Hello,

We make pneumatic cylinders and valves for builders of small assembly machines, and they keep asking for a pneumatic angular two-jaw gripper to go with them. Please design the 25 mm bore size. We expect to sell 6,000 a year. It is a low-price product: buyers compare on price first.

Each finger should swing 20° in all, about 15° outward from parallel and 5° inward. The supply is filtered, oil-free air at 0.15 to 0.7 MPa. At 0.5 MPa each finger must close with 1.36 N m after friction, and the pair must hold a 0.5 kg workpiece 30 mm from the pivots. Some users grip inside a bore, so opening must also work under load. Piston speed is 100 mm/s, and the closing speed must be adjustable at the gripper. It works indoors and gets no grease in service.

Open and without jaws, it should fit within 75 x 38 x 105 mm (width, thickness, height) and weigh no more than 350 g.

It must suit brackets already in use:
- Base: central recess 26 H9, 1.5 mm deep; two M6 at opposite corners of a 40 x 22 mm rectangle.
- Front: two M6, 36 mm apart, 30 mm up, which also let M5 bolts pass right through.
- Left side: two M6, 22 mm apart, 36.5 mm up.
- Right side: two M5 air ports, 20 mm apart, 23.5 mm up.
- Each finger: two M5 threads for jaws, 12 mm apart, the outer one 8 mm from the tip.

Standard magnetic T-slot switches (neck 5.2 mm, chamber 6.7 x 3.3 mm) should detect both end positions. Resellers want a blank place for their own marking.

We saw, turn, mill, grind and assemble in house. Our regular suppliers cover castings, forgings, extrusions, plastic and metal mouldings, sheet work, rubber, heat treatment, coatings and standard parts.

**Design reasoning**

**1. What the air has to deliver**

- A closing torque of 1.36 N m is 45 N at 30 mm. With a jaw friction of 0.2, two fingers hold 2 x 45 x 0.2 = 18 N, against 4.9 N for a 0.5 kg workpiece.
- The 25 mm piston has 491 mm² below it and, with a 14 mm rod, 337 mm² above. At 0.5 MPa that is 245 N up and 168 N down.
- The strength case is 0.7 MPa: 344 N up and 236 N down. Gripping inside a bore then loads each finger with 344/2 x 18/30 = 103 N at 30 mm with the fingers parallel, using the 18 mm lever chosen below, and 103/cos² 14.9° = 110 N near fully open.

**2. One pin for both fingers**

Each finger is a bell crank. Its inner arm is forked over a single cross pin in the rod's head, so the fingers move together. With the arms pointing inward, the rod opens them as it rises and closes them as it falls. Closing therefore gets the smaller area.

The pivots lie 18 mm from the axis. The lowest torque comes with the fingers parallel: 168.5/2 x 18 = 1.52 N m. I allow 10 N of seal drag and a friction coefficient of 0.12 on 5 mm pins:

- (168 − 10)/2 x 18 = 1,422 N mm
- less about 52 N mm at pivot and fork
- leaves about 1.37 N m.

Two alternatives lose:

- **A separate pin for each finger.** Two 5 mm pins in a 14 mm head need about 7 mm between centres. That cuts the lever to 14.5 mm and the torque to 1.22 N m before friction. Moving the pivots out restores it, but adds 7 mm of width and a pin.
- **Spring return.** The target alone takes 1.36 x 2/0.018 = 151 N of the 168 N. Friction needs the rest, so a spring has nothing to draw on. The gripper is double acting.

**3. Twenty degrees from a 6.4 mm stroke**

The drive pin travels from 4.8 mm above the pivots to 1.6 mm below. That gives atan(4.8/18) = 14.9° outward and atan(1.6/18) = 5.1° inward. The pin slides only 0.6 mm along each fork, so a straight fork is enough and needs no roller.

**4. Two arms passing inside a 14 mm rod**

- Each arm is 3 mm thick and starts 0.15 mm from the middle plane. Both pass in a 6.6 mm slot, and one finger design serves both sides, turned half round.
- At 0.7 MPa, fully open, a fork presses on the pin with 172/cos 14.9° = 178 N. Line contact gives 0.418 x √(178 x 200,000/(3 x 2.5)), about 910 MPa. That calls for hard steel: stainless 420 at 48 HRC on a 58 HRC pin.
- The pivot carries √(178² + 110²) = 209 N over about 5 x 11 mm, or 3.8 MPa. The finger turns directly on its pin, without a bush.
- The rod is stainless 303. Its slot is 12.4 mm deep, so its floor stays 0.1 mm above the guide's straight bore when shut.

**5. One block as cylinder, bracket and switch rail**

The body is aluminium 6063-T6, 52 x 33.6 x 60.4 mm, with the bore cut straight into it. Extrusion forms both T-slots along the full height. A die casting with 1° of draft would change each slot face by 60.4 x tan 1° = 1.05 mm, too much for a switch slot.

Toward the wide faces the wall under pressure is thinnest at the 26 mm relief described in 7: 16.8 − 0.4 − 13 = 3.4 mm. Hoop stress there is 0.7 x 13/3.4 = 2.7 MPa, so threads and slots set the block's size, not pressure.

The magnet sits below the piston seal, 16.3 mm up when open and 9.9 mm when shut. This leaves about 11 mm between its middle and the M5 through bolts, which cross the switch slots.

**6. Getting air below the piston, and metering it**

The ports are fixed at 23.5 mm up, but the lower chamber starts near the base. A 2.5 mm riser links the front port to a needle chamber 7.4 mm up. It is drilled from the base and plugged with a pressed 3 mm ball, which bears 0.7 x 7.1 = 5 N.

On closing, air leaves past the needle, so the needle sets the closing speed. Each end of the bore has a 1.6 mm orifice. At 100 mm/s the lower one passes 491 x 100/2.0 mm², about 24 m/s. The rear port feeds the upper one directly.

**7. Seals that go in from the base**

- The bore opens with a 20° cone, 26.2 mm at its mouth. The cover's O-ring is 25.6 mm across when fitted.
- A 26 mm relief round the lower orifice, with a second cone above it, keeps the hole's edge off the piston seal during fitting.
- The rear cover sits on a circlip, so the base stays free for its recess and threads.

**8. Two different end stops**

Opening ends on a nitrile ring against the bore's roof. The piston's 13 mm neck can enter the 14 mm guide as the ring gives. Closing on nothing ends with the piston on the cover, metal to metal. That saves height, and normally the workpiece stops the fingers first.

**Making the pieces**

- Body: extruded, sawn, milled, fine bored, tumbled, hard anodised.
- Fingers: metal injection moulded, because 12,000 a year with pockets and an offset arm would mean much milling. Bore, fork and threads are cut after sintering. After hardening, the bore is honed and the flanks are ground.
- Rod: turned from stainless bar, slotted, ground and polished.
- Piston and cover: turned aluminium 6061-T6, anodised.
- Needle and housing: turned brass, nickel plated.
- Bumper and blank PET label: die cut.
- Bought: dowels, seals, O-rings, rubber-bonded magnet, circlip, screws, nut and ball.

No cables are fitted. The user supplies switches, hoses and an outside 5/2 valve.

**Assembling and servicing**

1. Press the ball into the base. Build the needle valve on the bench and screw it in.
2. Fold the rod seal into its groove. Press the drive pin into the rod on the bench, because the body's cheeks hide it later. Lower the rod from above.
3. Turn the body base up on a nest that holds the rod by its slot. Push in the piston with its rings and tighten its M5 screw to 4.2 N m.
4. Fit cover and circlip.
5. Grease each finger, hook its fork over the drive pin, push in the pivot pin and lock it with an M3 set screw.
6. Test travel at 0.15 MPa and leaks at 0.7 MPa. Set the needle and apply the label.

For service, the fingers come off without opening the cylinder.

**Check against the brief**

- Swing: met nominally, 20.0°. Fork play of 0.05 mm allows about 0.17° of backlash.
- Closing torque: 1.37 N m calculated against 1.36. The margin is under 1%, and about 1 N more seal drag than assumed uses it up; to be tested. If the torque falls short, the pivots must move outward to lengthen the lever.
- 0.5 kg at 30 mm: met at 0.5 MPa, 18 N against 4.9 N, with jaw friction of 0.2.
- Opening under load: met, 245/2 x 18 = 2.2 N m before friction at 0.5 MPa.
- 0.15 to 0.7 MPa: 51 N of closing force at the low end, against 10 N of assumed drag; to be tested.
- 100 mm/s: to be tested. Adjustable closing: met, but opening air passes the same needle, so opening slows too.
- No greasing in service: greased for life; wear to be tested. Pivots and rod have no wipers, so dust shortens life.
- Size: met, 66.5 x 33.6 x 93.6 mm at the widest needle setting and highest finger position.
- Mass: about 0.3 kg estimated, under 350 g; to be weighed.
- Bracket, port and jaw interfaces: met. Front screws may enter 12 mm at most, or they reach the switch slots. On the left, only 36.5 − 30 − 6 = 0.5 mm of metal separates the front thread from the side thread that crosses above it; its strength is to be tested.
- Switches: the slots fit; sensing at both ends is to be tested. Through bolts block the slots above the sensing positions, and their holes cut into the slots' floors.
- Blank marking place: met, 8 x 30 mm.
- 6,000 a year: the processes suit it. Low price: not costed; the unit cost has to be worked out from suppliers' prices and our own machining times before tooling is ordered.
- Also open: the grip is lost with the air, an empty close has no cushion, and the ball is held by its press and sealant alone. Wear at the metal stop and the ball's push-out force, against its 5 N load, need tests.
- Falling workpiece: 0.5 kg can drop on a hand when the air fails. A printed sheet packed with each gripper must warn of this and tell the machine's builder to guard the space under the jaws. It isn't in the model yet and must be added before release.

design.py (build123d, millimetres) builds the pieces and their assembly, and ends with product, the parts list, where each made piece names the folder of its shop programs. Its other words: bodies: what moves as one, the first standing still; joins: how the copies of a body hold; joints: a tree, each at 0 in the pose drawn; after: joints that move first; holds_by: the pair that keeps a setting, or hand, or load; flexible: thin and springy; stops: copies that meet at the end of a range; loops: pins that close a linkage; order: each copy with the way it comes from, and how far; show: about six seconds of the product at work; comes_out: pulls right out; along: threaded on before the wire is fixed; yearly: how many are made in a year; spec: the ratings, loads, sizes and flows of such a product; drives: what moves each axis; tools: tool points with their payload.

FILE: design.py

from math import atan, cos, degrees, pi, radians, sin, sqrt, tan

from build123d import *


# Threads, leads and fits
M3, M5, M6 = 3, 5, 6
PITCH = {M3: 0.5, M5: 0.8, M6: 1.0}
DRILL_POINT = 140
MOUTH = 0.5  # countersink of the body's threads
EDGE = 0.3  # chamfer of edges, spigots and seats
SEAL_LEAD_ANGLE = 20  # cones that the cylinder's seals pass, ISO 3601-2
RUN = 0.04  # play of slip fits, off the shaft
ROD_PLAY = 0.06  # off the rod; the guide's hard anodising leaves 0.035

# Pins: bought dowels, ISO 8734 m6, so their fits lie in the holes, at the sizes of stock hundredth reamers
PIN_D, PIN_MOUTH_D = 5, 5.9
DOWEL_D = PIN_D + 0.008  # the middle of m6
PIVOT_PIN_L, PIVOT_PIN_SINK = 32, 0.2  # below the front face
DRIVE_PIN_L = 14  # as long as the rod is thick, so that it stops flush on the press's anvil
CHEEK_BORE_D = PIN_D + 0.05  # push fit; hard anodising takes 0.025 of it
HUB_BORE_D = PIN_D + 0.04  # running fit, honed
EAR_BORE_D = PIN_D - 0.01  # light press, 0.01 to 0.02 tight

# Body: the extruded section
BODY_W, BODY_T, BODY_H = 52, 33.6, 60.4
BODY_CORNER = 1
BAND_W, BAND_DEPTH, BAND_RAMP = 25.6, 0.4, 0.5
GROOVE_NECK_W, GROOVE_NECK_DEPTH, GROOVE_R = 5.2, 5.5, 0.35
GROOVE_W, GROOVE_H = 6.7, 3.3  # standard T-slot of magnetic cylinder switches, which clamp under its lips
GROOVE_DEPTH = GROOVE_NECK_DEPTH + GROOVE_H

# Body: the head
SLOT_W, SLOT_DEPTH = 12.1, 14.2
SLOT_EDGE, SLOT_EDGE_R = 0.4, 0.8  # chamfer of its upright edges, and how that runs out above the floor
RECESS_D = 28  # as deep as the slot
SLOT_Z = BODY_H - SLOT_DEPTH
PIVOT_X, PIVOT_Z = 18, 54.8
SET_SCREW_Y, SET_SCREW_L = 12, 4

# Body: mounting threads, ISO M6
FRONT_HOLE_X, FRONT_HOLE_Z = 18, 30  # screws go in 12 at most, short of the switch grooves
BOLT_WAY_D = 5.1  # the front threads' core hole runs on through the back for M5 bolts
SIDE_HOLE_Y, SIDE_HOLE_Z, SIDE_THREAD_L = 11, 36.5, 10
BASE_HOLE_X, BASE_HOLE_Y, BASE_THREAD_L = 20, 11, 12  # on the diagonal that clears the valve
DRILL_PAST = 2.5  # core hole beyond a blind thread

# Body: the cylinder
BORE_D, ROD_D = 25, 14
ROOF_Z, GUIDE_MOUTH = 28.5, 0.5
REGISTER_D, REGISTER_DEPTH = 26, 1.5  # 26 H9 locating recess in the base
REGISTER_BORE_D = REGISTER_D + 0.05  # hard anodising brings it to the middle of H9
CLIP_GROOVE_D, CLIP_GROOVE_W, CLIP_T = 27.2, 1.3, 1.2  # DIN 472 for a 26 mm bore
LEAD_D, LEAD_Z = 26.2, REGISTER_DEPTH + CLIP_GROOVE_W  # the bore's mouth, wider than the fitted piston seal (25.8) and cover O-ring (25.6)
ROD_GROOVE_D, ROD_GROOVE_W, ROD_GROOVE_Z = 18, 3.2, 31  # JIS B 2401 P14 groove

# Body: air ways. Both ports are M5 x 0.8; the front one opens the fingers by way of the needle, the rear one closes them
PORT_Y, PORT_Z, PORT_THREAD_L = 10, 23.5, 5.5
ORIFICE_D = 1.6  # into each end of the bore
ORIFICE_L = 20  # from the side face
RISER_X, RISER_D = 15.5, 2.5  # from the base up through the needle chamber
RISER_L = PORT_Z + RISER_D / 2
LINK_L = BODY_W / 2 - RISER_X + RISER_D / 2  # from the front port into the riser
BALL_D, BALL_SEAT_D, BALL_SEAT_L = 3, 2.97, 3  # the ball plugs the riser against 5 N of air
BALL_Z = BALL_SEAT_L - sqrt(BALL_D**2 - RISER_D**2) / 2  # pressed home onto the riser's rim
VALVE_Z = 7.4
RELIEF_D, RELIEF_Z, RELIEF_TOP = 26, 6.2, 8.5  # undercut that keeps the edge of the lower orifice off the piston seal as it goes in
VALVE_PITCH, VALVE_THREAD_L, CHAMBER_L = 0.75, 9.2, 12  # M6 x 0.75
VALVE_GLAND_D, VALVE_GLAND_L, VALVE_GLAND_EDGE = 6.3, 1.5, 0.2

# Finger: origin on its pivot, Z along the finger, X along the arm
FINGER_W, FINGER_T, FINGER_L = 10, 12, 38.5
FINGER_TIP_R, FINGER_EDGE = 0.4, 0.2
JAW_HOLE_END, JAW_HOLE_PITCH, JAW_MOUTH = 8, 12, 0.2  # ISO M5 for the user's jaws
JAW_HOLES_Z = (FINGER_L - JAW_HOLE_END, FINGER_L - JAW_HOLE_END - JAW_HOLE_PITCH)
POCKET_W, POCKET_END, POCKET_R, POCKET_FILLET, POCKET_DRAFT = 5.4, 2.2, 0.6, 0.4, 1
WEB_T, BOSS_D = 2.6, 9.8
EJECTOR_D, EJECTOR_H, EJECTOR_WEB_Z = 3.4, 0.05, 9.5  # flat pads for the mould's ejectors, on one face
ARM_L, ARM_TOP, ARM_T, ARM_R = 21, 6.5, 3, 1.5
ARM_GAP = 0.15  # from the middle plane, so that the two arms pass each other
ARM_ROOT_R, ARM_EDGE = 1.5, 0.4  # the chamfer round the arm also leads it into the rod's slot
ARM_MARK_D, ARM_MARK_X, ARM_MARK_Z = 2, 18, 4.8  # the mould's sunk mark on the arm's outer face
GUSSET_L, GUSSET_H, GUSSET_R = 3, 4.2, 1
FORK_W, FORK_X = PIN_D + 0.06, 17.5  # open slot for the drive pin, and the centre of its round end

# Motion
OPEN_ANGLE, SHUT_ANGLE = 15, 5
LIFT = round(PIVOT_X * tan(radians(OPEN_ANGLE)), 1)  # drive pin above the pivots, open
DROP = round(PIVOT_X * tan(radians(SHUT_ANGLE)), 1)  # and below them, shut
STROKE = LIFT + DROP
LEAN = degrees(atan(LIFT / PIVOT_X))
SWING = LEAN + degrees(atan(DROP / PIVOT_X))
DRIVE_PIN_Z = PIVOT_Z + LIFT

# Rear cover and circlip
COVER_FLANGE_D, COVER_SPIGOT_D = REGISTER_D - 0.2, BORE_D - 2 * RUN  # a cone between them stops in the bore's lead-in
COVER_FLANGE_T, COVER_H = 0.5, 4.4  # 0.15 of end play lets the circlip in
COVER_GROOVE_D, COVER_GROOVE_W, COVER_GROOVE_Z = 22.6, 1.9, 1.75
COVER_RING = (22, 1.5)  # bore and cord
COVER_Z = REGISTER_DEPTH + CLIP_T
CLIP_BORE_D, CLIP_OFFSET, CLIP_GAP = 23, 0.7, 5
CLIP_LUG_D, CLIP_EYE_D, CLIP_EYE_X, CLIP_EYE_Y = 3.6, 2, 4.2, 10.8

# Piston: from the cover upward its bead, magnet seat, seal between two lands, hub and neck
PISTON_Z = COVER_Z + COVER_H + STROKE
PISTON_H = ROOF_Z - PISTON_Z
MAGNET_D, MAGNET_BORE, MAGNET_T = 24, 15, 3  # its middle lies 11 or more below the through bolts, which leaves room for a switch's nose
MAGNET_SEAT_D, MAGNET_SEAT_W = MAGNET_BORE + 0.2, MAGNET_T + 0.1  # the rubber-bonded ring grips it
BEAD_D, BEAD_H, BEAD_TIP_D, BEAD_LEAD_L = 16, 1.2, 14.8, 0.9  # the magnet is stretched over it
PISTON_D, PISTON_LAND = BORE_D - 0.2, 1.5
PISTON_GROOVE_D, PISTON_GROOVE_W = 19, 2.5  # stays 0.9 below the upper orifice
PISTON_BACK_Z = BEAD_H + MAGNET_SEAT_W
PISTON_GROOVE_Z = PISTON_BACK_Z + PISTON_LAND
PISTON_FACE_Z = PISTON_GROOVE_Z + PISTON_GROOVE_W + PISTON_LAND
PISTON_HUB_D, PISTON_NECK_D = 21, 13
BUMPER_D, BUMPER_BORE, BUMPER_T = 20, 12.4, 1.5  # 90 Shore A, stretched onto the neck
BUMPER_Z = PISTON_H - BUMPER_T
SCREW_L, SCREW_WAY_D, SCREW_SEAT_D, SCREW_SEAT_L = 16, 5.5, 10, 5.5
PILOT_D, PILOT_L, PILOT_LEAD = 9, 5, 0.35  # the rod's spigot in the piston
PILOT_BORE_L = PILOT_L + EDGE

# Piston rod
ROD_Z = PISTON_Z + PISTON_H  # its shoulder
SHANK_D, SPIGOT_D = ROD_D - ROD_PLAY, PILOT_D - RUN
JOINT_RING = (7, 1)
JOINT_GROOVE_D, JOINT_GROOVE_W, JOINT_GROOVE_Z = 7.4, 1.4, -3.8  # round the spigot
ROD_LEAD, ROD_THREAD_L = 0.5, 13
ROD_PIN_Z = DRIVE_PIN_Z - ROD_Z
ROD_CROWN_H, ROD_CROWN_R = 5, 1  # above the drive pin
ROD_L = ROD_PIN_Z + ROD_CROWN_H
ROD_SLOT_W, ROD_SLOT_DEPTH = 6.6, 12.4  # the floor stays out of the guide
ROD_SLOT_FLAT = 11.3  # beyond this the flanks flare at 45 degrees, to lead the arms in

# Moulded seals
SEAL_BITE = 0.2  # how far a free lip stands into the face that it seals on
PISTON_SEAL_W, PISTON_SEAL_WAIST = 2.2, 1.4
ROD_SEAL_H, ROD_SEAL_HEEL, ROD_SEAL_LIP = 2.8, 1.3, 0.7

# Needle valve: Z points out of the body, from its side face
HEX_AF, HEX_H, HEX_TURN = 7, 2.4, 25
HOUSING_L, HOUSING_NECK_D = 8, 5
HOUSING_BORE_D, HOUSING_BORE_L, HOUSING_LEAD, HOUSING_LEAD_ANGLE = 3.6, 5.5, 0.3, 30
HOUSING_RING = (5, 0.8)
NUT_AF, NUT_H, NUT_TURN = 5.5, 2.4, 32  # ISO 4032 M3
NEEDLE_OUT = 7.3
NEEDLE_SLOT_W, NEEDLE_SLOT_DEPTH, NEEDLE_TURN = 0.5, 0.8, 55
NEEDLE_LIFT, NEEDLE_SPARE = 1, 0.5  # as set: off its seat, and short of its outer stop
COLLAR_LAND, COLLAR_GROOVE_W, COLLAR_EDGE = 0.8, 1.3, 0.1
NEEDLE_RING = (2, 1)
NEEDLE_NECK_D, NEEDLE_NECK_L = 2.3, 1  # thread relief
STEM_D, TIP_D, TIP_ANGLE = 2.2, 1, 20
COLLAR_D = HOUSING_BORE_D - RUN
COLLAR_TOP = HOUSING_BORE_L - HOUSING_L - NEEDLE_SPARE
COLLAR_END = COLLAR_TOP - 2 * COLLAR_LAND - COLLAR_GROOVE_W
CONE_L = (STEM_D - TIP_D) / 2 / tan(radians(TIP_ANGLE))
TIP_Z = NEEDLE_LIFT - CHAMBER_L - (ORIFICE_D - TIP_D) / 2 / tan(radians(TIP_ANGLE))

# Label, left blank
LABEL_W, LABEL_H, LABEL_T, LABEL_R, LABEL_Z = 8, 30, 0.1, 1.5, 31.5

UP = (Align.CENTER, Align.CENTER, Align.MIN)
DOWN = (Align.CENTER, Align.CENTER, Align.MAX)


def point_length(d):
    """Height of a drill's point."""
    return d / 2 / tan(radians(DRILL_POINT / 2))


def lead_length(step, angle=SEAL_LEAD_ANGLE):
    """Length of a seal's lead-in cone of that radial step."""
    return step / tan(radians(angle))


def half_section(*corners):
    """The half section (radius, z) of something round."""
    with BuildSketch(Plane.XZ) as section:
        Polygon(*corners, align=None)
    return section.sketch


def ring_section(inner_d, outer_d, z, width):
    """The half section of a square groove or flat ring that starts at z."""
    return half_section((inner_d / 2, z), (outer_d / 2, z), (outer_d / 2, z + width), (inner_d / 2, z + width))


def rims(part, d, z):
    """The round edges of diameter d at height z."""
    return [e for e in part.edges().filter_by(GeomType.CIRCLE) if abs(2 * e.radius - d) < 1e-3 and abs(e.arc_center.Z - z) < 1e-3]


def drilling(d, depth):
    """A drilled hole with its point, down from z = 0."""
    with BuildPart() as hole:
        revolve(half_section((0, 0), (0, -depth - point_length(d)), (d / 2, -depth), (d / 2, 0)), Axis.Z)
    return hole.part


def tapping(d, depth, mouth=MOUTH):
    """A blind coarse thread with its countersink and core hole, down from z = 0."""
    with BuildPart() as hole:
        revolve(half_section((0, 0), (0, -depth), (d / 2, -depth), (d / 2, -mouth), (d / 2 + mouth, 0)), Axis.Z)
        add(drilling(d - PITCH[d], depth + DRILL_PAST))
    return hole.part


def hexagon_bevel(across, z, way):
    """The half section of the 30 degree cut that takes off a hexagon's corners at its face z."""
    return half_section((across / 2, z), (across, z), (across, z + way * across / 2 * tan(radians(30))))


def body_outline():
    """The outside of the extrusion: chamfered corners and a shallow band on each wide face."""
    with BuildSketch() as outline:
        Rectangle(BODY_W, BODY_T)
        chamfer(outline.vertices(), BODY_CORNER)
        for side in (-1, 1):
            face, floor = side * BODY_T / 2, side * (BODY_T / 2 - BAND_DEPTH)
            rim, foot = side * BAND_W / 2, side * (BAND_W / 2 - BAND_RAMP)
            Polygon((rim, face), (-rim, face), (-foot, floor), (foot, floor), align=None, mode=Mode.SUBTRACT)
    return outline.sketch


def body_section():
    """The whole extruded section, with a switch groove in each narrow side."""
    with BuildSketch() as section:
        add(body_outline())
        with PolarLocations(BODY_W / 2 - GROOVE_DEPTH, 2):
            Rectangle(GROOVE_DEPTH, GROOVE_NECK_W, align=(Align.MIN, Align.CENTER), mode=Mode.SUBTRACT)
            Rectangle(GROOVE_H, GROOVE_W, align=(Align.MIN, Align.CENTER), mode=Mode.SUBTRACT)
        fillet([v for v in section.vertices() if abs(v.Y) < GROOVE_W], GROOVE_R)
    return section.sketch


def on_side(side, y, z):
    """A place on the body's left (-1) or right (1) face, Z pointing out."""
    return Location((side * BODY_W / 2, y, z), (0, side * 90, 0))


def on_face(side, x, z):
    """A place on the body's front (-1) or back (1), Z pointing out."""
    return Location((x, side * BODY_T / 2, z), (-side * 90, 0, 0))


def on_base(x, y):
    """A place on the body's base, Z pointing out."""
    return Location((x, y, 0), (180, 0, 0))


def cylinder_wall():
    """The bore (radius, z) from the circlip's groove inward: lead-in, the cover's seat, relief, second lead-in, barrel."""
    r, mouth, relief = BORE_D / 2, LEAD_D / 2, RELIEF_D / 2
    return [(mouth, LEAD_Z), (r, LEAD_Z + lead_length(mouth - r)), (r, RELIEF_Z), (relief, RELIEF_Z + relief - r),
            (relief, RELIEF_TOP), (r, RELIEF_TOP + lead_length(relief - r)), (r, ROOF_Z)]


def make_body():
    with BuildPart() as body:
        extrude(body_outline(), BODY_H)
        chamfer(body.edges().filter_by(Plane.XY), EDGE)
        extrude(body_section(), BODY_H, mode=Mode.INTERSECT)

        # Finger slot with broken edges, and the recess round the rod head
        with Locations((0, 0, SLOT_Z)):
            Box(BODY_W, SLOT_W, SLOT_DEPTH, align=UP, mode=Mode.SUBTRACT)
            Cylinder(RECESS_D / 2, SLOT_DEPTH, align=UP, mode=Mode.SUBTRACT)
        with BuildSketch(on_side(-1, 0, BODY_H), on_side(1, 0, BODY_H)):
            RectangleRounded(2 * SLOT_DEPTH, SLOT_W + 2 * SLOT_EDGE, SLOT_EDGE_R)
        extrude(amount=-SLOT_EDGE, taper=45, mode=Mode.SUBTRACT)

        # Register, cylinder bore and rod guide, then the grooves for circlip and rod seal
        revolve(half_section(
            (0, 0), (REGISTER_BORE_D / 2 + EDGE, 0), (REGISTER_BORE_D / 2, EDGE), (REGISTER_BORE_D / 2, LEAD_Z), *cylinder_wall(),
            (ROD_D / 2 + EDGE, ROOF_Z), (ROD_D / 2, ROOF_Z + EDGE), (ROD_D / 2, SLOT_Z - GUIDE_MOUTH), (ROD_D / 2 + GUIDE_MOUTH, SLOT_Z), (0, SLOT_Z),
        ), Axis.Z, mode=Mode.SUBTRACT)
        revolve(ring_section(BORE_D, CLIP_GROOVE_D, REGISTER_DEPTH, CLIP_GROOVE_W), Axis.Z, mode=Mode.SUBTRACT)
        revolve(ring_section(ROD_D, ROD_GROOVE_D, ROD_GROOVE_Z, ROD_GROOVE_W), Axis.Z, mode=Mode.SUBTRACT)

        # Pivot bores and their set screws
        with Locations(*[on_face(side, x, PIVOT_Z) for side in (-1, 1) for x in (-PIVOT_X, PIVOT_X)]):
            CounterSinkHole(CHEEK_BORE_D / 2, PIN_MOUTH_D / 2, BODY_T / 2, 90)
        with Locations(on_side(-1, SET_SCREW_Y, PIVOT_Z), on_side(1, -SET_SCREW_Y, PIVOT_Z)):
            CounterSinkHole(M3 / 2, M3 / 2 + MOUTH, BODY_W / 2 - PIVOT_X, 90)

        # Mounting threads in front, left side and base
        with Locations(on_face(-1, -FRONT_HOLE_X, FRONT_HOLE_Z), on_face(-1, FRONT_HOLE_X, FRONT_HOLE_Z)):
            CounterSinkHole(M6 / 2, M6 / 2 + MOUTH, BODY_T / 2, 90)
        with Locations(on_face(1, -FRONT_HOLE_X, FRONT_HOLE_Z), on_face(1, FRONT_HOLE_X, FRONT_HOLE_Z)):
            CounterSinkHole(BOLT_WAY_D / 2, BOLT_WAY_D / 2 + EDGE, BODY_T / 2, 90)
        with Locations(on_side(-1, -SIDE_HOLE_Y, SIDE_HOLE_Z), on_side(-1, SIDE_HOLE_Y, SIDE_HOLE_Z)):
            add(tapping(M6, SIDE_THREAD_L), mode=Mode.SUBTRACT)
        with Locations(on_base(BASE_HOLE_X, BASE_HOLE_Y), on_base(-BASE_HOLE_X, -BASE_HOLE_Y)):
            add(tapping(M6, BASE_THREAD_L), mode=Mode.SUBTRACT)

        # Ports, needle chamber and air ways
        with Locations(on_side(1, -PORT_Y, PORT_Z), on_side(1, PORT_Y, PORT_Z)):
            add(tapping(M5, PORT_THREAD_L), mode=Mode.SUBTRACT)
        with Locations(on_side(1, -PORT_Y, VALVE_Z)):
            CounterSinkHole(VALVE_GLAND_D / 2, VALVE_GLAND_D / 2 + VALVE_GLAND_EDGE, VALVE_GLAND_L, 90)
            Hole(M6 / 2, VALVE_THREAD_L)
            Hole((M6 - VALVE_PITCH) / 2, CHAMBER_L)
        with Locations(on_side(1, -PORT_Y, VALVE_Z), on_side(1, PORT_Y, PORT_Z)):
            Hole(ORIFICE_D / 2, ORIFICE_L)
        with Locations(on_side(1, -PORT_Y, PORT_Z)):
            add(drilling(RISER_D, LINK_L), mode=Mode.SUBTRACT)
        with Locations(on_base(RISER_X, -PORT_Y)):
            add(drilling(RISER_D, RISER_L), mode=Mode.SUBTRACT)
            CounterSinkHole(BALL_SEAT_D / 2, BALL_SEAT_D / 2 + EDGE, BALL_SEAT_L, 90)
    return body.part


def finger_pocket():
    """The room cored out of the finger's front face, over the web, the two bosses and the hub."""
    with BuildPart() as pocket:
        with BuildSketch(Plane.XZ.offset(FINGER_T / 2 + 1)):
            RectangleRounded(POCKET_W, FINGER_L - POCKET_END, POCKET_R, align=(Align.CENTER, Align.MIN))
        extrude(amount=(WEB_T - FINGER_T) / 2 - 1, taper=POCKET_DRAFT)
        with BuildSketch(Plane.XZ):
            Circle(FINGER_W / 2)
        extrude(amount=FINGER_T, taper=POCKET_DRAFT, mode=Mode.SUBTRACT)
        with Locations(*[(0, 0, z) for z in JAW_HOLES_Z]):
            Cylinder(BOSS_D / 2, FINGER_W, rotation=(0, 90, 0), mode=Mode.SUBTRACT)
        fillet([e for e in pocket.edges() if e.bounding_box().min.Y > -FINGER_T / 2], POCKET_FILLET)
    return pocket.part


def finger_arm():
    """A chamfered plate beside the middle plane, with a gusset and root fillets toward the bar."""
    half = FINGER_W / 2
    with BuildPart() as arm:
        with BuildSketch(Plane.XY.offset(-half)) as plan:
            Rectangle(FINGER_W, FINGER_W)
            with Locations((0, -ARM_GAP)):
                Rectangle(ARM_L, ARM_T, align=(Align.MIN, Align.MAX))
            fillet([v for v in plan.vertices() if abs(v.X - half) < 1e-3 and abs(v.Y) < half - 1e-3], ARM_ROOT_R)
        extrude(amount=FINGER_L)
        with BuildSketch(Plane.XZ) as side:
            Polygon((0, -half), (ARM_L, -half), (ARM_L, ARM_TOP), (half + GUSSET_L, ARM_TOP),
                    (0, ARM_TOP + GUSSET_H * (half + GUSSET_L) / GUSSET_L), align=None)
            fillet(side.vertices().group_by(Axis.X)[-2], GUSSET_R)
            fillet(side.vertices().group_by(Axis.X)[-1], ARM_R)
        extrude(amount=half, both=True, mode=Mode.INTERSECT)
        chamfer(arm.edges().filter_by(Axis.Z).group_by(Axis.X)[-1], ARM_EDGE)
    return arm.part


def finger_form(thickness):
    """The finger's moulded shape without bore, fork and threads, that thick over its flanks."""
    half = FINGER_W / 2
    with BuildPart() as form:
        add(finger_arm())

        # Bar with its round heel; the jaws seat on its faces, so these have no draft
        with BuildSketch(Plane.XZ) as bar:
            Rectangle(FINGER_W, FINGER_L, align=(Align.CENTER, Align.MIN))
            fillet(bar.vertices().group_by(Axis.Y)[-1], FINGER_TIP_R)
            Circle(half)
        extrude(amount=thickness / 2, both=True)
        flanks = form.edges().group_by(Axis.Y)
        chamfer(flanks[0] + flanks[-1], FINGER_EDGE + (thickness - FINGER_T) / 2)

        # A pocket in each flank, ejector pads in the rear one, and the mould's mark on the arm
        with PolarLocations(0, 2):
            add(finger_pocket(), mode=Mode.SUBTRACT)
        for z, height in [(EJECTOR_WEB_Z, WEB_T / 2), *[(z, BOSS_D / 2) for z in JAW_HOLES_Z]]:
            with Locations(Location((0, 0, z), (-90, 0, 0))):
                Cylinder(EJECTOR_D / 2, height + EJECTOR_H, align=UP)
        with Locations(Location((ARM_MARK_X, -ARM_GAP - ARM_T, ARM_MARK_Z), (90, 0, 0))):
            Hole(ARM_MARK_D / 2, EJECTOR_H)
    return form.part


def fork_outline(width):
    """The arm's open slot, with a lead-in for the drive pin."""
    with BuildSketch(Plane.XZ) as fork:
        SlotCenterPoint((ARM_L, 0), (FORK_X, 0), width)
        with Locations((ARM_L, 0)):
            RegularPolygon(width / 2 + EDGE, 4)
    return fork.sketch


def make_finger():
    with BuildPart() as finger:
        add(finger_form(FINGER_T))
        with Locations(*[Location((0, side * FINGER_T / 2, 0), (-side * 90, 0, 0)) for side in (-1, 1)]):
            CounterSinkHole(HUB_BORE_D / 2, PIN_MOUTH_D / 2, FINGER_T / 2, 90)
        extrude(fork_outline(FORK_W), FINGER_T / 2, both=True, mode=Mode.SUBTRACT)
        with Locations(*[Location((side * FINGER_W / 2, 0, z), (0, side * 90, 0)) for side in (-1, 1) for z in JAW_HOLES_Z]):
            CounterSinkHole(M5 / 2, M5 / 2 + JAW_MOUTH, FINGER_W / 2, 90)
    return finger.part


def rod_slot_flank():
    """One flank (x, y) of the slot in the rod's head, flared at both ends."""
    x, y, flare = ROD_SLOT_FLAT / 2, ROD_SLOT_W / 2, ROD_D - ROD_SLOT_FLAT
    return [(x + flare, y + flare), (x, y), (-x, y), (-x - flare, y + flare)]


def make_piston_rod():
    """Origin on the shoulder that the piston is drawn against."""
    r = SHANK_D / 2
    with BuildPart() as rod:
        revolve(half_section((0, -PILOT_L), (SPIGOT_D / 2, -PILOT_L), (SPIGOT_D / 2, 0), (r - ROD_LEAD, 0),
                             (r, lead_length(ROD_LEAD)), (r, ROD_L), (0, ROD_L)), Axis.Z)
        revolve(ring_section(JOINT_GROOVE_D, PILOT_D, JOINT_GROOVE_Z, JOINT_GROOVE_W), Axis.Z, mode=Mode.SUBTRACT)
        chamfer(rims(rod, SPIGOT_D, -PILOT_L), EDGE)
        fillet(rims(rod, SHANK_D, ROD_L), ROD_CROWN_R)
        with BuildSketch(Plane.XY.offset(ROD_L)):
            Polygon(*[(side * x, side * y) for side in (1, -1) for x, y in rod_slot_flank()], align=None)
        extrude(amount=-ROD_SLOT_DEPTH, mode=Mode.SUBTRACT)
        with Locations(Location((0, -r, ROD_PIN_Z), (90, 0, 0))):
            CounterSinkHole(EAR_BORE_D / 2, PIN_MOUTH_D / 2, ROD_D, 90)
        with Locations(Location((0, 0, -PILOT_L), (180, 0, 0))):
            add(tapping(M5, ROD_THREAD_L, EDGE), mode=Mode.SUBTRACT)
    return rod.part


def make_piston():
    """Origin on the face that stops on the rear cover."""
    with BuildPart() as piston:
        revolve(half_section(
            (0, 0), (BEAD_TIP_D / 2, 0), (BEAD_D / 2, BEAD_LEAD_L), (BEAD_D / 2, PISTON_BACK_Z), (PISTON_D / 2, PISTON_BACK_Z),
            (PISTON_D / 2, PISTON_FACE_Z), (PISTON_HUB_D / 2, PISTON_FACE_Z), (PISTON_HUB_D / 2, BUMPER_Z),
            (PISTON_NECK_D / 2, BUMPER_Z), (PISTON_NECK_D / 2, PISTON_H), (0, PISTON_H),
        ), Axis.Z)
        revolve(ring_section(MAGNET_SEAT_D, BORE_D, BEAD_H, MAGNET_SEAT_W), Axis.Z, mode=Mode.SUBTRACT)
        revolve(ring_section(PISTON_GROOVE_D, BORE_D, PISTON_GROOVE_Z, PISTON_GROOVE_W), Axis.Z, mode=Mode.SUBTRACT)
        chamfer(rims(piston, PISTON_D, PISTON_BACK_Z) + rims(piston, PISTON_D, PISTON_FACE_Z)
                + rims(piston, PISTON_HUB_D, BUMPER_Z) + rims(piston, PISTON_NECK_D, PISTON_H), EDGE)
        r, floor = PILOT_D / 2, PISTON_H - PILOT_BORE_L
        revolve(half_section((0, floor), (r, floor), (r, PISTON_H - lead_length(PILOT_LEAD)), (r + PILOT_LEAD, PISTON_H), (0, PISTON_H)), Axis.Z, mode=Mode.SUBTRACT)
        Hole(SCREW_WAY_D / 2)
        Hole(SCREW_SEAT_D / 2, SCREW_SEAT_L)
    return piston.part


def flat_ring(outer_d, bore_d, thickness):
    with BuildPart() as ring:
        Cylinder(outer_d / 2, thickness, align=UP)
        Hole(bore_d / 2)
    return ring.part


def make_bumper():
    return flat_ring(BUMPER_D, BUMPER_BORE, BUMPER_T)


def make_rear_cover():
    """Origin on the outer face, which bears on the circlip."""
    flange, spigot = COVER_FLANGE_D / 2, COVER_SPIGOT_D / 2
    with BuildPart() as cover:
        revolve(half_section((0, 0), (flange, 0), (flange, COVER_FLANGE_T), (spigot, COVER_FLANGE_T + lead_length(flange - spigot)),
                             (spigot, COVER_H), (0, COVER_H)), Axis.Z)
        revolve(ring_section(COVER_GROOVE_D, BORE_D, COVER_GROOVE_Z, COVER_GROOVE_W), Axis.Z, mode=Mode.SUBTRACT)
        chamfer(cover.edges().group_by(Axis.Z)[-1], EDGE)
    return cover.part


def make_needle_housing():
    """Origin under the hexagon."""
    with BuildPart() as housing:
        with BuildSketch():
            RegularPolygon(HEX_AF / 2, 6, major_radius=False)
        extrude(amount=HEX_H)
        revolve(hexagon_bevel(HEX_AF, HEX_H, -1), Axis.Z, mode=Mode.SUBTRACT)
        Cylinder(M6 / 2, HOUSING_L, align=DOWN)
        chamfer(rims(housing, M6, -HOUSING_L), MOUTH)
        revolve(ring_section(HOUSING_NECK_D, M6, -VALVE_GLAND_L, VALVE_GLAND_L), Axis.Z, mode=Mode.SUBTRACT)
        Hole(M3 / 2)
        r, step = HOUSING_BORE_D / 2, HOUSING_BORE_L - HOUSING_L
        revolve(half_section((0, -HOUSING_L), (r + HOUSING_LEAD, -HOUSING_L), (r, lead_length(HOUSING_LEAD, HOUSING_LEAD_ANGLE) - HOUSING_L),
                             (r, step), (0, step)), Axis.Z, mode=Mode.SUBTRACT)
    return housing.part


def make_needle():
    """Origin level with the body's side face."""
    with BuildPart() as needle:
        revolve(half_section((0, TIP_Z), (TIP_D / 2, TIP_Z), (STEM_D / 2, TIP_Z + CONE_L), (STEM_D / 2, COLLAR_END), (COLLAR_D / 2, COLLAR_END),
                             (COLLAR_D / 2, COLLAR_TOP), (M3 / 2, COLLAR_TOP), (M3 / 2, NEEDLE_OUT), (0, NEEDLE_OUT)), Axis.Z)
        chamfer(rims(needle, M3, NEEDLE_OUT), EDGE)
        chamfer(rims(needle, COLLAR_D, COLLAR_TOP), COLLAR_EDGE)
        revolve(ring_section(NEEDLE_NECK_D, COLLAR_D, COLLAR_TOP, NEEDLE_NECK_L), Axis.Z, mode=Mode.SUBTRACT)
        revolve(ring_section(NEEDLE_RING[0], COLLAR_D, COLLAR_END + COLLAR_LAND, COLLAR_GROOVE_W), Axis.Z, mode=Mode.SUBTRACT)
        with Locations((0, 0, NEEDLE_OUT)):
            Box(M3, NEEDLE_SLOT_W, NEEDLE_SLOT_DEPTH, align=DOWN, mode=Mode.SUBTRACT)
    return needle.part


def make_label():
    with BuildPart() as label:
        with BuildSketch():
            RectangleRounded(LABEL_W, LABEL_H, LABEL_R)
        extrude(amount=LABEL_T)
    return label.part


# Bought parts


def make_dowel(length):
    """ISO 8734."""
    with BuildPart() as pin:
        Cylinder(DOWEL_D / 2, length)
        chamfer(pin.edges().filter_by(GeomType.CIRCLE), EDGE)
    return pin.part


def make_magnet_ring():
    return flat_ring(MAGNET_D, MAGNET_BORE, MAGNET_T)


def make_o_ring(bore, cord):
    with BuildPart() as ring:
        Torus((bore + cord) / 2, cord / 2)
    return ring.part


def make_piston_seal():
    """A double-acting seal with two beads and a waist; origin in its middle plane."""
    depth = (BORE_D - PISTON_GROOVE_D) / 2 + 2 * SEAL_BITE
    with BuildPart() as seal:
        with BuildSketch(Plane.XZ):
            with Locations(((BORE_D + PISTON_GROOVE_D) / 4, 0)):
                SlotOverall(depth, PISTON_SEAL_W)
                with Locations((0, PISTON_SEAL_WAIST), (0, -PISTON_SEAL_WAIST)):
                    Circle(PISTON_SEAL_WAIST / 2, mode=Mode.SUBTRACT)
        revolve(axis=Axis.Z)
    return seal.part


def make_rod_seal():
    """A U-cup with its heel at z = 0 and its lips down, toward the pressure."""
    inner, outer = ROD_D / 2, ROD_GROOVE_D / 2
    with BuildPart() as seal:
        revolve(half_section((inner, 0), (inner - SEAL_BITE, -ROD_SEAL_H), (inner - SEAL_BITE + ROD_SEAL_LIP, -ROD_SEAL_H),
                             (inner + ROD_SEAL_LIP, -ROD_SEAL_HEEL), (outer - ROD_SEAL_LIP, -ROD_SEAL_HEEL),
                             (outer + SEAL_BITE - ROD_SEAL_LIP, -ROD_SEAL_H), (outer + SEAL_BITE, -ROD_SEAL_H), (outer, 0)), Axis.Z)
    return seal.part


def make_circlip():
    with BuildPart() as clip:
        with BuildSketch():
            Circle(CLIP_GROOVE_D / 2)
            with Locations((0, CLIP_OFFSET)):
                Circle(CLIP_BORE_D / 2, mode=Mode.SUBTRACT)
            with Locations((-CLIP_EYE_X, CLIP_EYE_Y), (CLIP_EYE_X, CLIP_EYE_Y)):
                Circle(CLIP_LUG_D / 2)
                Circle(CLIP_EYE_D / 2, mode=Mode.SUBTRACT)
            Rectangle(CLIP_GAP, CLIP_GROOVE_D, align=(Align.CENTER, Align.MIN), mode=Mode.SUBTRACT)
        extrude(amount=CLIP_T)
    return clip.part


def make_piston_screw(head_d=8.5, head_h=5, key=4, key_depth=2.75):
    """ISO 4762 M5."""
    with BuildPart() as screw:
        Cylinder(head_d / 2, head_h, align=UP)
        Cylinder(M5 / 2, SCREW_L, align=DOWN)
        chamfer(rims(screw, head_d, head_h) + rims(screw, M5, -SCREW_L), MOUTH)
        with BuildSketch(Plane.XY.offset(head_h)):
            RegularPolygon(key / 2, 6, major_radius=False)
        extrude(amount=-key_depth, mode=Mode.SUBTRACT)
    return screw.part


def make_set_screw(key=1.5, key_depth=1.2):
    """ISO 4026 M3."""
    with BuildPart() as screw:
        Cylinder(M3 / 2, SET_SCREW_L, align=DOWN)
        chamfer(rims(screw, M3, -SET_SCREW_L), EDGE)
        with BuildSketch():
            RegularPolygon(key / 2, 6, major_radius=False)
        extrude(amount=-key_depth, mode=Mode.SUBTRACT)
    return screw.part


def make_lock_nut():
    with BuildPart() as nut:
        with BuildSketch():
            RegularPolygon(NUT_AF / 2, 6, major_radius=False)
        extrude(amount=NUT_H)
        revolve(hexagon_bevel(NUT_AF, 0, 1), Axis.Z, mode=Mode.SUBTRACT)
        revolve(hexagon_bevel(NUT_AF, NUT_H, -1), Axis.Z, mode=Mode.SUBTRACT)
        Hole(M3 / 2)
    return nut.part


def make_ball():
    with BuildPart() as ball:
        Sphere(BALL_D / 2)
    return ball.part

if __name__ == "__main__":
    finger, pivot_pin, set_screw = make_finger(), make_dowel(PIVOT_PIN_L), make_set_screw()
    valve = on_side(1, -PORT_Y, VALVE_Z)
    pivot_pin_y = PIVOT_PIN_SINK + (PIVOT_PIN_L - BODY_T) / 2
    set_screw_x = PIVOT_X + DOWEL_D / 2 + SET_SCREW_L
    assembly = Compound(children=[
        Location((0, 0, 0)) * make_body(),  # Body-1
        Location((-PIVOT_X, 0, PIVOT_Z), (0, -LEAN, 0)) * finger,  # Finger-1
        Location((PIVOT_X, 0, PIVOT_Z), (0, LEAN, 180)) * finger,  # Finger-2
        *[Location((x, pivot_pin_y, PIVOT_Z), (90, 0, 0)) * pivot_pin for x in (-PIVOT_X, PIVOT_X)],  # Pivot pin
        *[Location((side * set_screw_x, -side * SET_SCREW_Y, PIVOT_Z), (0, side * 90, 0)) * set_screw for side in (-1, 1)],  # Set screw
        Location((0, 0, ROD_Z)) * make_piston_rod(),  # Piston rod-1
        Location((0, 0, DRIVE_PIN_Z), (90, 0, 0)) * make_dowel(DRIVE_PIN_L),  # Drive pin-1
        Location((0, 0, ROD_GROOVE_Z + ROD_GROOVE_W)) * make_rod_seal(),  # Rod seal-1
        Location((0, 0, PISTON_Z + BUMPER_Z)) * make_bumper(),  # Bumper-1
        Location((0, 0, PISTON_Z + PISTON_BACK_Z - MAGNET_T)) * make_magnet_ring(),  # Magnet ring-1
        Location((0, 0, PISTON_Z)) * make_piston(),  # Piston-1
        Location((0, 0, PISTON_Z + PISTON_GROOVE_Z + PISTON_GROOVE_W / 2)) * make_piston_seal(),  # Piston seal-1
        Location((0, 0, ROD_Z + JOINT_GROOVE_Z + JOINT_GROOVE_W / 2)) * make_o_ring(*JOINT_RING),  # Rod joint O-ring-1
        Location((0, 0, PISTON_Z + SCREW_SEAT_L), (180, 0, 0)) * make_piston_screw(),  # Piston screw-1
        Location((0, 0, COVER_Z)) * make_rear_cover(),  # Rear cover-1
        Location((0, 0, COVER_Z + COVER_GROOVE_Z + COVER_GROOVE_W / 2)) * make_o_ring(*COVER_RING),  # Cover O-ring-1
        Location((0, 0, REGISTER_DEPTH)) * make_circlip(),  # Circlip-1
        Location((RISER_X, -PORT_Y, BALL_Z)) * make_ball(),  # Ball-1
        valve * Rot(0, 0, HEX_TURN) * make_needle_housing(),  # Needle housing-1
        valve * Pos(0, 0, -VALVE_GLAND_L / 2) * make_o_ring(*HOUSING_RING),  # Housing O-ring-1
        valve * Rot(0, 0, NEEDLE_TURN) * make_needle(),  # Needle-1
        valve * Pos(0, 0, (COLLAR_TOP + COLLAR_END) / 2) * make_o_ring(*NEEDLE_RING),  # Needle O-ring-1
        valve * Location((0, 0, HEX_H), (0, 0, NUT_TURN)) * make_lock_nut(),  # Lock nut-1
        Location((0, BAND_DEPTH - BODY_T / 2, LABEL_Z), (90, 0, 0)) * make_label(),  # Label-1
    ])

# Air is the only supply: an outside 5/2 valve feeds one port and vents the other. No cable, board or switch is fitted.
RATED_MPA, PEAK_MPA = 0.5, 0.7
PUSH_AREA = pi / 4 * BORE_D**2  # opens: 245 N rated, 2.21 N m on each finger
PULL_AREA = PUSH_AREA - pi / 4 * ROD_D**2  # closes: 168 N rated, 1.52 N m on each finger
GRIP_REACH = 30  # rated grip point, from the pivot
GRIP_PEAK = PEAK_MPA * PULL_AREA / 2 * PIVOT_X / GRIP_REACH  # on the outside of a workpiece
SPREAD_PEAK = PEAK_MPA * PUSH_AREA / 2 * PIVOT_X / GRIP_REACH  # in its bore
GRIP_TORQUE = 1360  # N mm that each finger has to give at the rated pressure, after friction
LEAN_COS, LEAN_SIN = cos(radians(LEAN)), sin(radians(LEAN))
GRIP_X = PIVOT_X + GRIP_REACH * LEAN_SIN - FINGER_W / 2 * LEAN_COS
GRIP_Z = PIVOT_Z + GRIP_REACH * LEAN_COS + FINGER_W / 2 * LEAN_SIN
TEMPERED = "#9c908a stainless steel"
GREASE = "lithium NLGI 2"  # for life: the air needs no oil
EP_GREASE = "lithium NLGI 2 with MoS2"  # where steel slides on steel
UNHOOK = 6  # along its arm, until a fork is off the drive pin
VALVE_AT = [BODY_W / 2, -PORT_Y, VALVE_Z]
NEEDLE_SHUT, NEEDLE_WIDE = -360 * NEEDLE_LIFT / PITCH[M3], 360 * NEEDLE_SPARE / PITCH[M3]
NUT_SLACK, NUT_OFF = 90 - NEEDLE_SHUT, 90 + 360 * (NEEDLE_OUT - HEX_H) / PITCH[M3]


def bought_o_ring(size):
    return {"bought": "ORING {}x{}".format(*size), "material": "rubber NBR", "finish": "black rubber"}


def bought_dowel(length, finish):
    return {"bought": f"dowel pin ISO 8734 {PIN_D} x {length}, m6, stainless 440C, hardened to 58 HRC and ground", "material": "hardened stainless steel", "finish": finish}


product = {
    "name": "Pneumatic angular two-jaw gripper, 25 mm bore",
    "yearly": 6000,
    "pieces": {
        "Body": {"folder": "body", "material": "aluminium 6063-T6", "finish": "#d9d9da satin anodised aluminium", "threads": [
            {"male": False, "d": M6, "pitch": VALVE_PITCH, "from": [BODY_W / 2 - VALVE_GLAND_L, -PORT_Y, VALVE_Z], "to": [BODY_W / 2 - VALVE_THREAD_L, -PORT_Y, VALVE_Z]}]},
        "Finger": {"folder": "finger", "material": "stainless steel 420", "finish": TEMPERED},
        "Piston rod": {"folder": "piston_rod", "material": "stainless steel 303", "finish": "#dde1e4 polished stainless steel"},
        "Piston": {"folder": "piston", "material": "aluminium 6061-T6", "finish": "anodised aluminium"},
        "Bumper": {"folder": "bumper", "material": "rubber NBR", "finish": "black rubber"},
        "Rear cover": {"folder": "rear_cover", "material": "aluminium 6061-T6", "finish": "anodised aluminium"},
        "Needle housing": {"folder": "needle_housing", "material": "brass C360", "finish": "nickel", "threads": [
            {"male": True, "d": M6, "pitch": VALVE_PITCH, "from": [0, 0, -VALVE_GLAND_L], "to": [0, 0, -HOUSING_L]},
            {"male": False, "d": M3, "pitch": PITCH[M3], "from": [0, 0, HEX_H], "to": [0, 0, HOUSING_BORE_L - HOUSING_L]}]},
        "Needle": {"folder": "needle", "material": "brass C360", "finish": "nickel", "threads": [
            {"male": True, "d": M3, "pitch": PITCH[M3], "from": [0, 0, NEEDLE_OUT], "to": [0, 0, COLLAR_TOP + NEEDLE_NECK_L]}]},
        "Label": {"folder": "label", "material": "PET", "finish": "white plastic"},
        "Pivot pin": bought_dowel(PIVOT_PIN_L, "stainless steel"),
        "Drive pin": bought_dowel(DRIVE_PIN_L, TEMPERED),
        "Magnet ring": {"bought": f"rubber ring magnet {MAGNET_D} x {MAGNET_BORE} x {MAGNET_T}, NBR-bonded ferrite, axial", "material": "rubber NBR", "finish": "black rubber", "grams": 3},
        "Piston seal": {"bought": f"pneumatic piston seal {BORE_D} x {PISTON_GROOVE_D} x {PISTON_SEAL_W} NBR", "material": "rubber NBR", "finish": "black rubber", "grams": 0.4},
        "Rod seal": {"bought": f"pneumatic U-cup lip seal {ROD_D} x {ROD_GROOVE_D} x {ROD_SEAL_H} NBR", "material": "rubber NBR", "finish": "black rubber", "grams": 0.3},
        "Cover O-ring": bought_o_ring(COVER_RING),
        "Rod joint O-ring": bought_o_ring(JOINT_RING),
        "Housing O-ring": bought_o_ring(HOUSING_RING),
        "Needle O-ring": bought_o_ring(NEEDLE_RING),
        "Circlip": {"bought": f"internal circlip DIN 472 {REGISTER_D} x {CLIP_T}", "material": "spring steel", "finish": "blackened steel", "grams": 1.6, "flexible": True},
        "Piston screw": {"bought": f"ISO4762 M{M5}x{SCREW_L}"},
        "Set screw": {"bought": f"ISO4026 M{M3}x{SET_SCREW_L}", "finish": "zinc steel"},
        "Lock nut": {"bought": f"ISO4032 M{M3}", "finish": "nickel"},
        "Ball": {"bought": f"BALL {BALL_D}", "finish": "stainless steel"},
    },
    "bodies": {
        "body": ["Body-1"],
        "piston": ["Piston-1", "Piston seal-1", "Magnet ring-1", "Bumper-1", "Rod joint O-ring-1",
                   "Piston screw-1", "Piston rod-1", "Drive pin-1"],
        "left finger": ["Finger-1"],
        "right finger": ["Finger-2"],
        "needle": ["Needle-1", "Needle O-ring-1"],
        "lock nut": ["Lock nut-1"],
    },
    "joins": [
        ["Drive pin-1", "Piston rod-1", "press"],
        ["Ball-1", "Body-1", "press"],
        ["Label-1", "Body-1", "glue"],  # self-adhesive
        ["Piston screw-1", "Piston rod-1", "glue"],
        ["Set screw-1", "Body-1", "glue"],
        ["Set screw-2", "Body-1", "glue"],
        ["Needle housing-1", "Body-1", "glue"],
    ],
    "joints": [
        {"name": "stroke", "type": "slide", "on": "body", "moves": "piston", "at": [0, 0, ROD_GROOVE_Z], "axis": [0, 0, 1], "range": [-STROKE, 0]},
        {"name": "left pivot", "type": "hinge", "on": "body", "moves": "left finger", "at": [-PIVOT_X, 0, PIVOT_Z], "axis": [0, 1, 0], "range": [0, SWING]},
        {"name": "right pivot", "type": "hinge", "on": "body", "moves": "right finger", "at": [PIVOT_X, 0, PIVOT_Z], "axis": [0, -1, 0], "range": [0, SWING]},
        {"name": "throttle", "type": "screw", "on": "body", "moves": "needle", "at": VALVE_AT, "axis": [1, 0, 0], "pitch": PITCH[M3],
         "range": [NEEDLE_SHUT, NEEDLE_WIDE], "after": {"lock": NUT_SLACK}, "holds_by": ["Lock nut-1", "Needle housing-1"]},
        {"name": "lock", "type": "screw", "on": "needle", "moves": "lock nut", "at": VALVE_AT, "axis": [1, 0, 0], "pitch": PITCH[M3],
         "range": [0, NUT_OFF], "comes_out": True},
    ],
    "loops": [
        {"between": ["left finger", "piston"], "type": "slot", "at": [0, 0, DRIVE_PIN_Z], "axis": [0, 1, 0], "along": [LEAN_COS, 0, LEAN_SIN]},
        {"between": ["right finger", "piston"], "type": "slot", "at": [0, 0, DRIVE_PIN_Z], "axis": [0, 1, 0], "along": [-LEAN_COS, 0, LEAN_SIN]},
    ],
    "stops": [
        {"joint": "stroke", "at": 0, "between": ["Bumper-1", "Body-1"]},
        {"joint": "stroke", "at": -STROKE, "between": ["Piston-1", "Rear cover-1"]},
        {"joint": "throttle", "at": NEEDLE_SHUT, "between": ["Needle-1", "Body-1"]},
        {"joint": "throttle", "at": NEEDLE_WIDE, "between": ["Needle-1", "Needle housing-1"]},
        {"joint": "lock", "at": 0, "between": ["Lock nut-1", "Needle housing-1"]},
    ],
    # Rated as it opens; the rod's side closes with 168 N, and 236 N at the peak
    "drives": [{"joint": "stroke", "by": ["Body-1", "Piston-1"], "rated": round(RATED_MPA * PUSH_AREA), "peak": round(PEAK_MPA * PUSH_AREA), "speed": 100, "brake": False}],
    "tools": [{"on": "Finger-1", "at": [-GRIP_X, 0, GRIP_Z], "payload_kg": 0.25}, {"on": "Finger-2", "at": [GRIP_X, 0, GRIP_Z], "payload_kg": 0.25}],  # 0.5 kg between them
    "order": [
        {"put": ["Body-1"]},
        {"put": ["Ball-1"], "from": [0, 0, -1], "travel": 10},  # wetted with anaerobic sealant
        {"group": "needle", "steps": [
            {"put": ["Needle-1"]},
            {"put": ["Needle O-ring-1"], "from": [-1, 0, 0], "travel": 12, "grease": GREASE}]},
        {"group": "valve", "steps": [
            {"put": ["Needle housing-1"]},
            {"put": ["Housing O-ring-1"], "from": [-1, 0, 0], "travel": 10, "grease": GREASE},
            {"put": ["@needle"], "from": [-1, 0, 0], "travel": 20},
            {"put": ["Lock nut-1"], "from": [1, 0, 0], "travel": 10}]},
        {"put": ["@valve"], "from": [1, 0, 0], "travel": 20},  # housing 1 N m, lock nut 0.3 N m
        {"put": ["Rod seal-1"], "from": [0, 0, -1], "travel": 40, "grease": GREASE},  # its cup packed full
        {"group": "rod", "steps": [
            {"put": ["Piston rod-1"]},
            {"put": ["Drive pin-1"], "from": [0, -1, 0], "travel": 20},  # down to the anvil that the rod lies on; a forked packer in the slot backs the ears
            {"put": ["Rod joint O-ring-1"], "from": [0, 0, -1], "travel": 10, "grease": GREASE}]},
        {"put": ["@rod"], "from": [0, 0, 1], "travel": 45, "grease": GREASE},  # shank and guide
        {"group": "piston", "steps": [  # each ring is stretched on and grips, whichever way up the piston is carried
            {"put": ["Piston-1"]},
            {"put": ["Piston seal-1"], "from": [0, 0, 1], "travel": 12, "grease": GREASE},
            {"put": ["Bumper-1"], "from": [0, 0, 1], "travel": 10},
            {"put": ["Magnet ring-1"], "from": [0, 0, -1], "travel": 10}]},
        # Base up until the circlip is in, on a nest whose stepped key fills the finger slot and the ends of the rod's slot:
        # it carries the rod, clocks it to the fingers and takes the screw's torque on the slot's flanks
        {"put": ["@piston"], "from": [0, 0, -1], "travel": 35, "grease": GREASE},  # bore and lead-ins; gripped in the screw's counterbore
        {"put": ["Piston screw-1"], "from": [0, 0, -1], "travel": 40},  # 4.2 N m
        {"group": "cover", "steps": [
            {"put": ["Rear cover-1"]},
            {"put": ["Cover O-ring-1"], "from": [0, 0, 1], "travel": 8, "grease": GREASE}]},
        {"put": ["@cover"], "from": [0, 0, -1], "travel": 15},
        {"put": ["Circlip-1"], "from": [0, 0, -1], "travel": 10},
        {"put": ["Finger-1"], "path": [[-UNHOOK * LEAN_COS, 0, -UNHOOK * LEAN_SIN], [-30, 0, 0]], "grease": EP_GREASE},  # fork, drive pin, bore and flanks
        {"put": ["Pivot pin-1"], "from": [0, -1, 0], "travel": 40, "grease": EP_GREASE},
        {"put": ["Set screw-1"], "from": [-1, 0, 0], "travel": 15},
        {"put": ["Finger-2"], "path": [[UNHOOK * LEAN_COS, 0, -UNHOOK * LEAN_SIN], [30, 0, 0]], "grease": EP_GREASE},
        {"put": ["Pivot pin-2"], "from": [0, -1, 0], "travel": 40, "grease": EP_GREASE},
        {"put": ["Set screw-2"], "from": [1, 0, 0], "travel": 15},
        {"put": ["Label-1"], "from": [0, -1, 0], "travel": 10},
    ],
    "show": [
        {"move": {"stroke": -STROKE}, "seconds": 1.5},
        {"move": {"stroke": 0}, "seconds": 1.5},
        {"move": {"stroke": -LIFT}, "seconds": 0.8},  # fingers parallel, as on a 26 mm workpiece
        {"move": {"stroke": 0}, "seconds": 0.8},
        {"move": {"stroke": -STROKE}, "seconds": 0.7},
        {"move": {"stroke": 0}, "seconds": 0.7},
    ],
    "spec": {
        "grams": 303,
        "size": [None, BODY_T, 93.2],
        "mates": [["Body-1", "M6"], ["Body-1", "M5"], ["Finger-1", "M5"], ["Finger-2", "M5"]],
        "work": [{"drive": "stroke", "by": "fluid", "out": out, "travel": OPEN_ANGLE + SHUT_ANGLE, "newtons": GRIP_TORQUE, "rated": round(RATED_MPA * PULL_AREA)}
                 for out in ("left pivot", "right pivot")],
        "loads": [
            {"in": "Body-1", "bar": 10 * PEAK_MPA},
            *[{"on": copy, "newtons": round(newtons), "way": [outward * side * LEAN_COS, 0, -outward * LEAN_SIN], "at": [side * GRIP_X, 0, GRIP_Z]}
              for copy, side in (("Finger-1", -1), ("Finger-2", 1)) for newtons, outward in ((GRIP_PEAK, 1), (SPREAD_PEAK, -1))],
        ],
        "flows": [
            {"of": "air", "bar": 10 * PEAK_MPA, "in": [BODY_W / 2 - 1, -PORT_Y, PORT_Z], "out": [0, -PORT_Y, VALVE_Z],
             "open": {"lock": NUT_SLACK, "throttle": NEEDLE_WIDE}, "shut": {"lock": NUT_SLACK, "throttle": NEEDLE_SHUT}},
            {"of": "air", "bar": 10 * PEAK_MPA, "in": [BODY_W / 2 - 1, PORT_Y, PORT_Z], "out": [0, (BORE_D + BUMPER_D) / 4, ROOF_Z - BUMPER_T / 2]},
        ],
    },
}
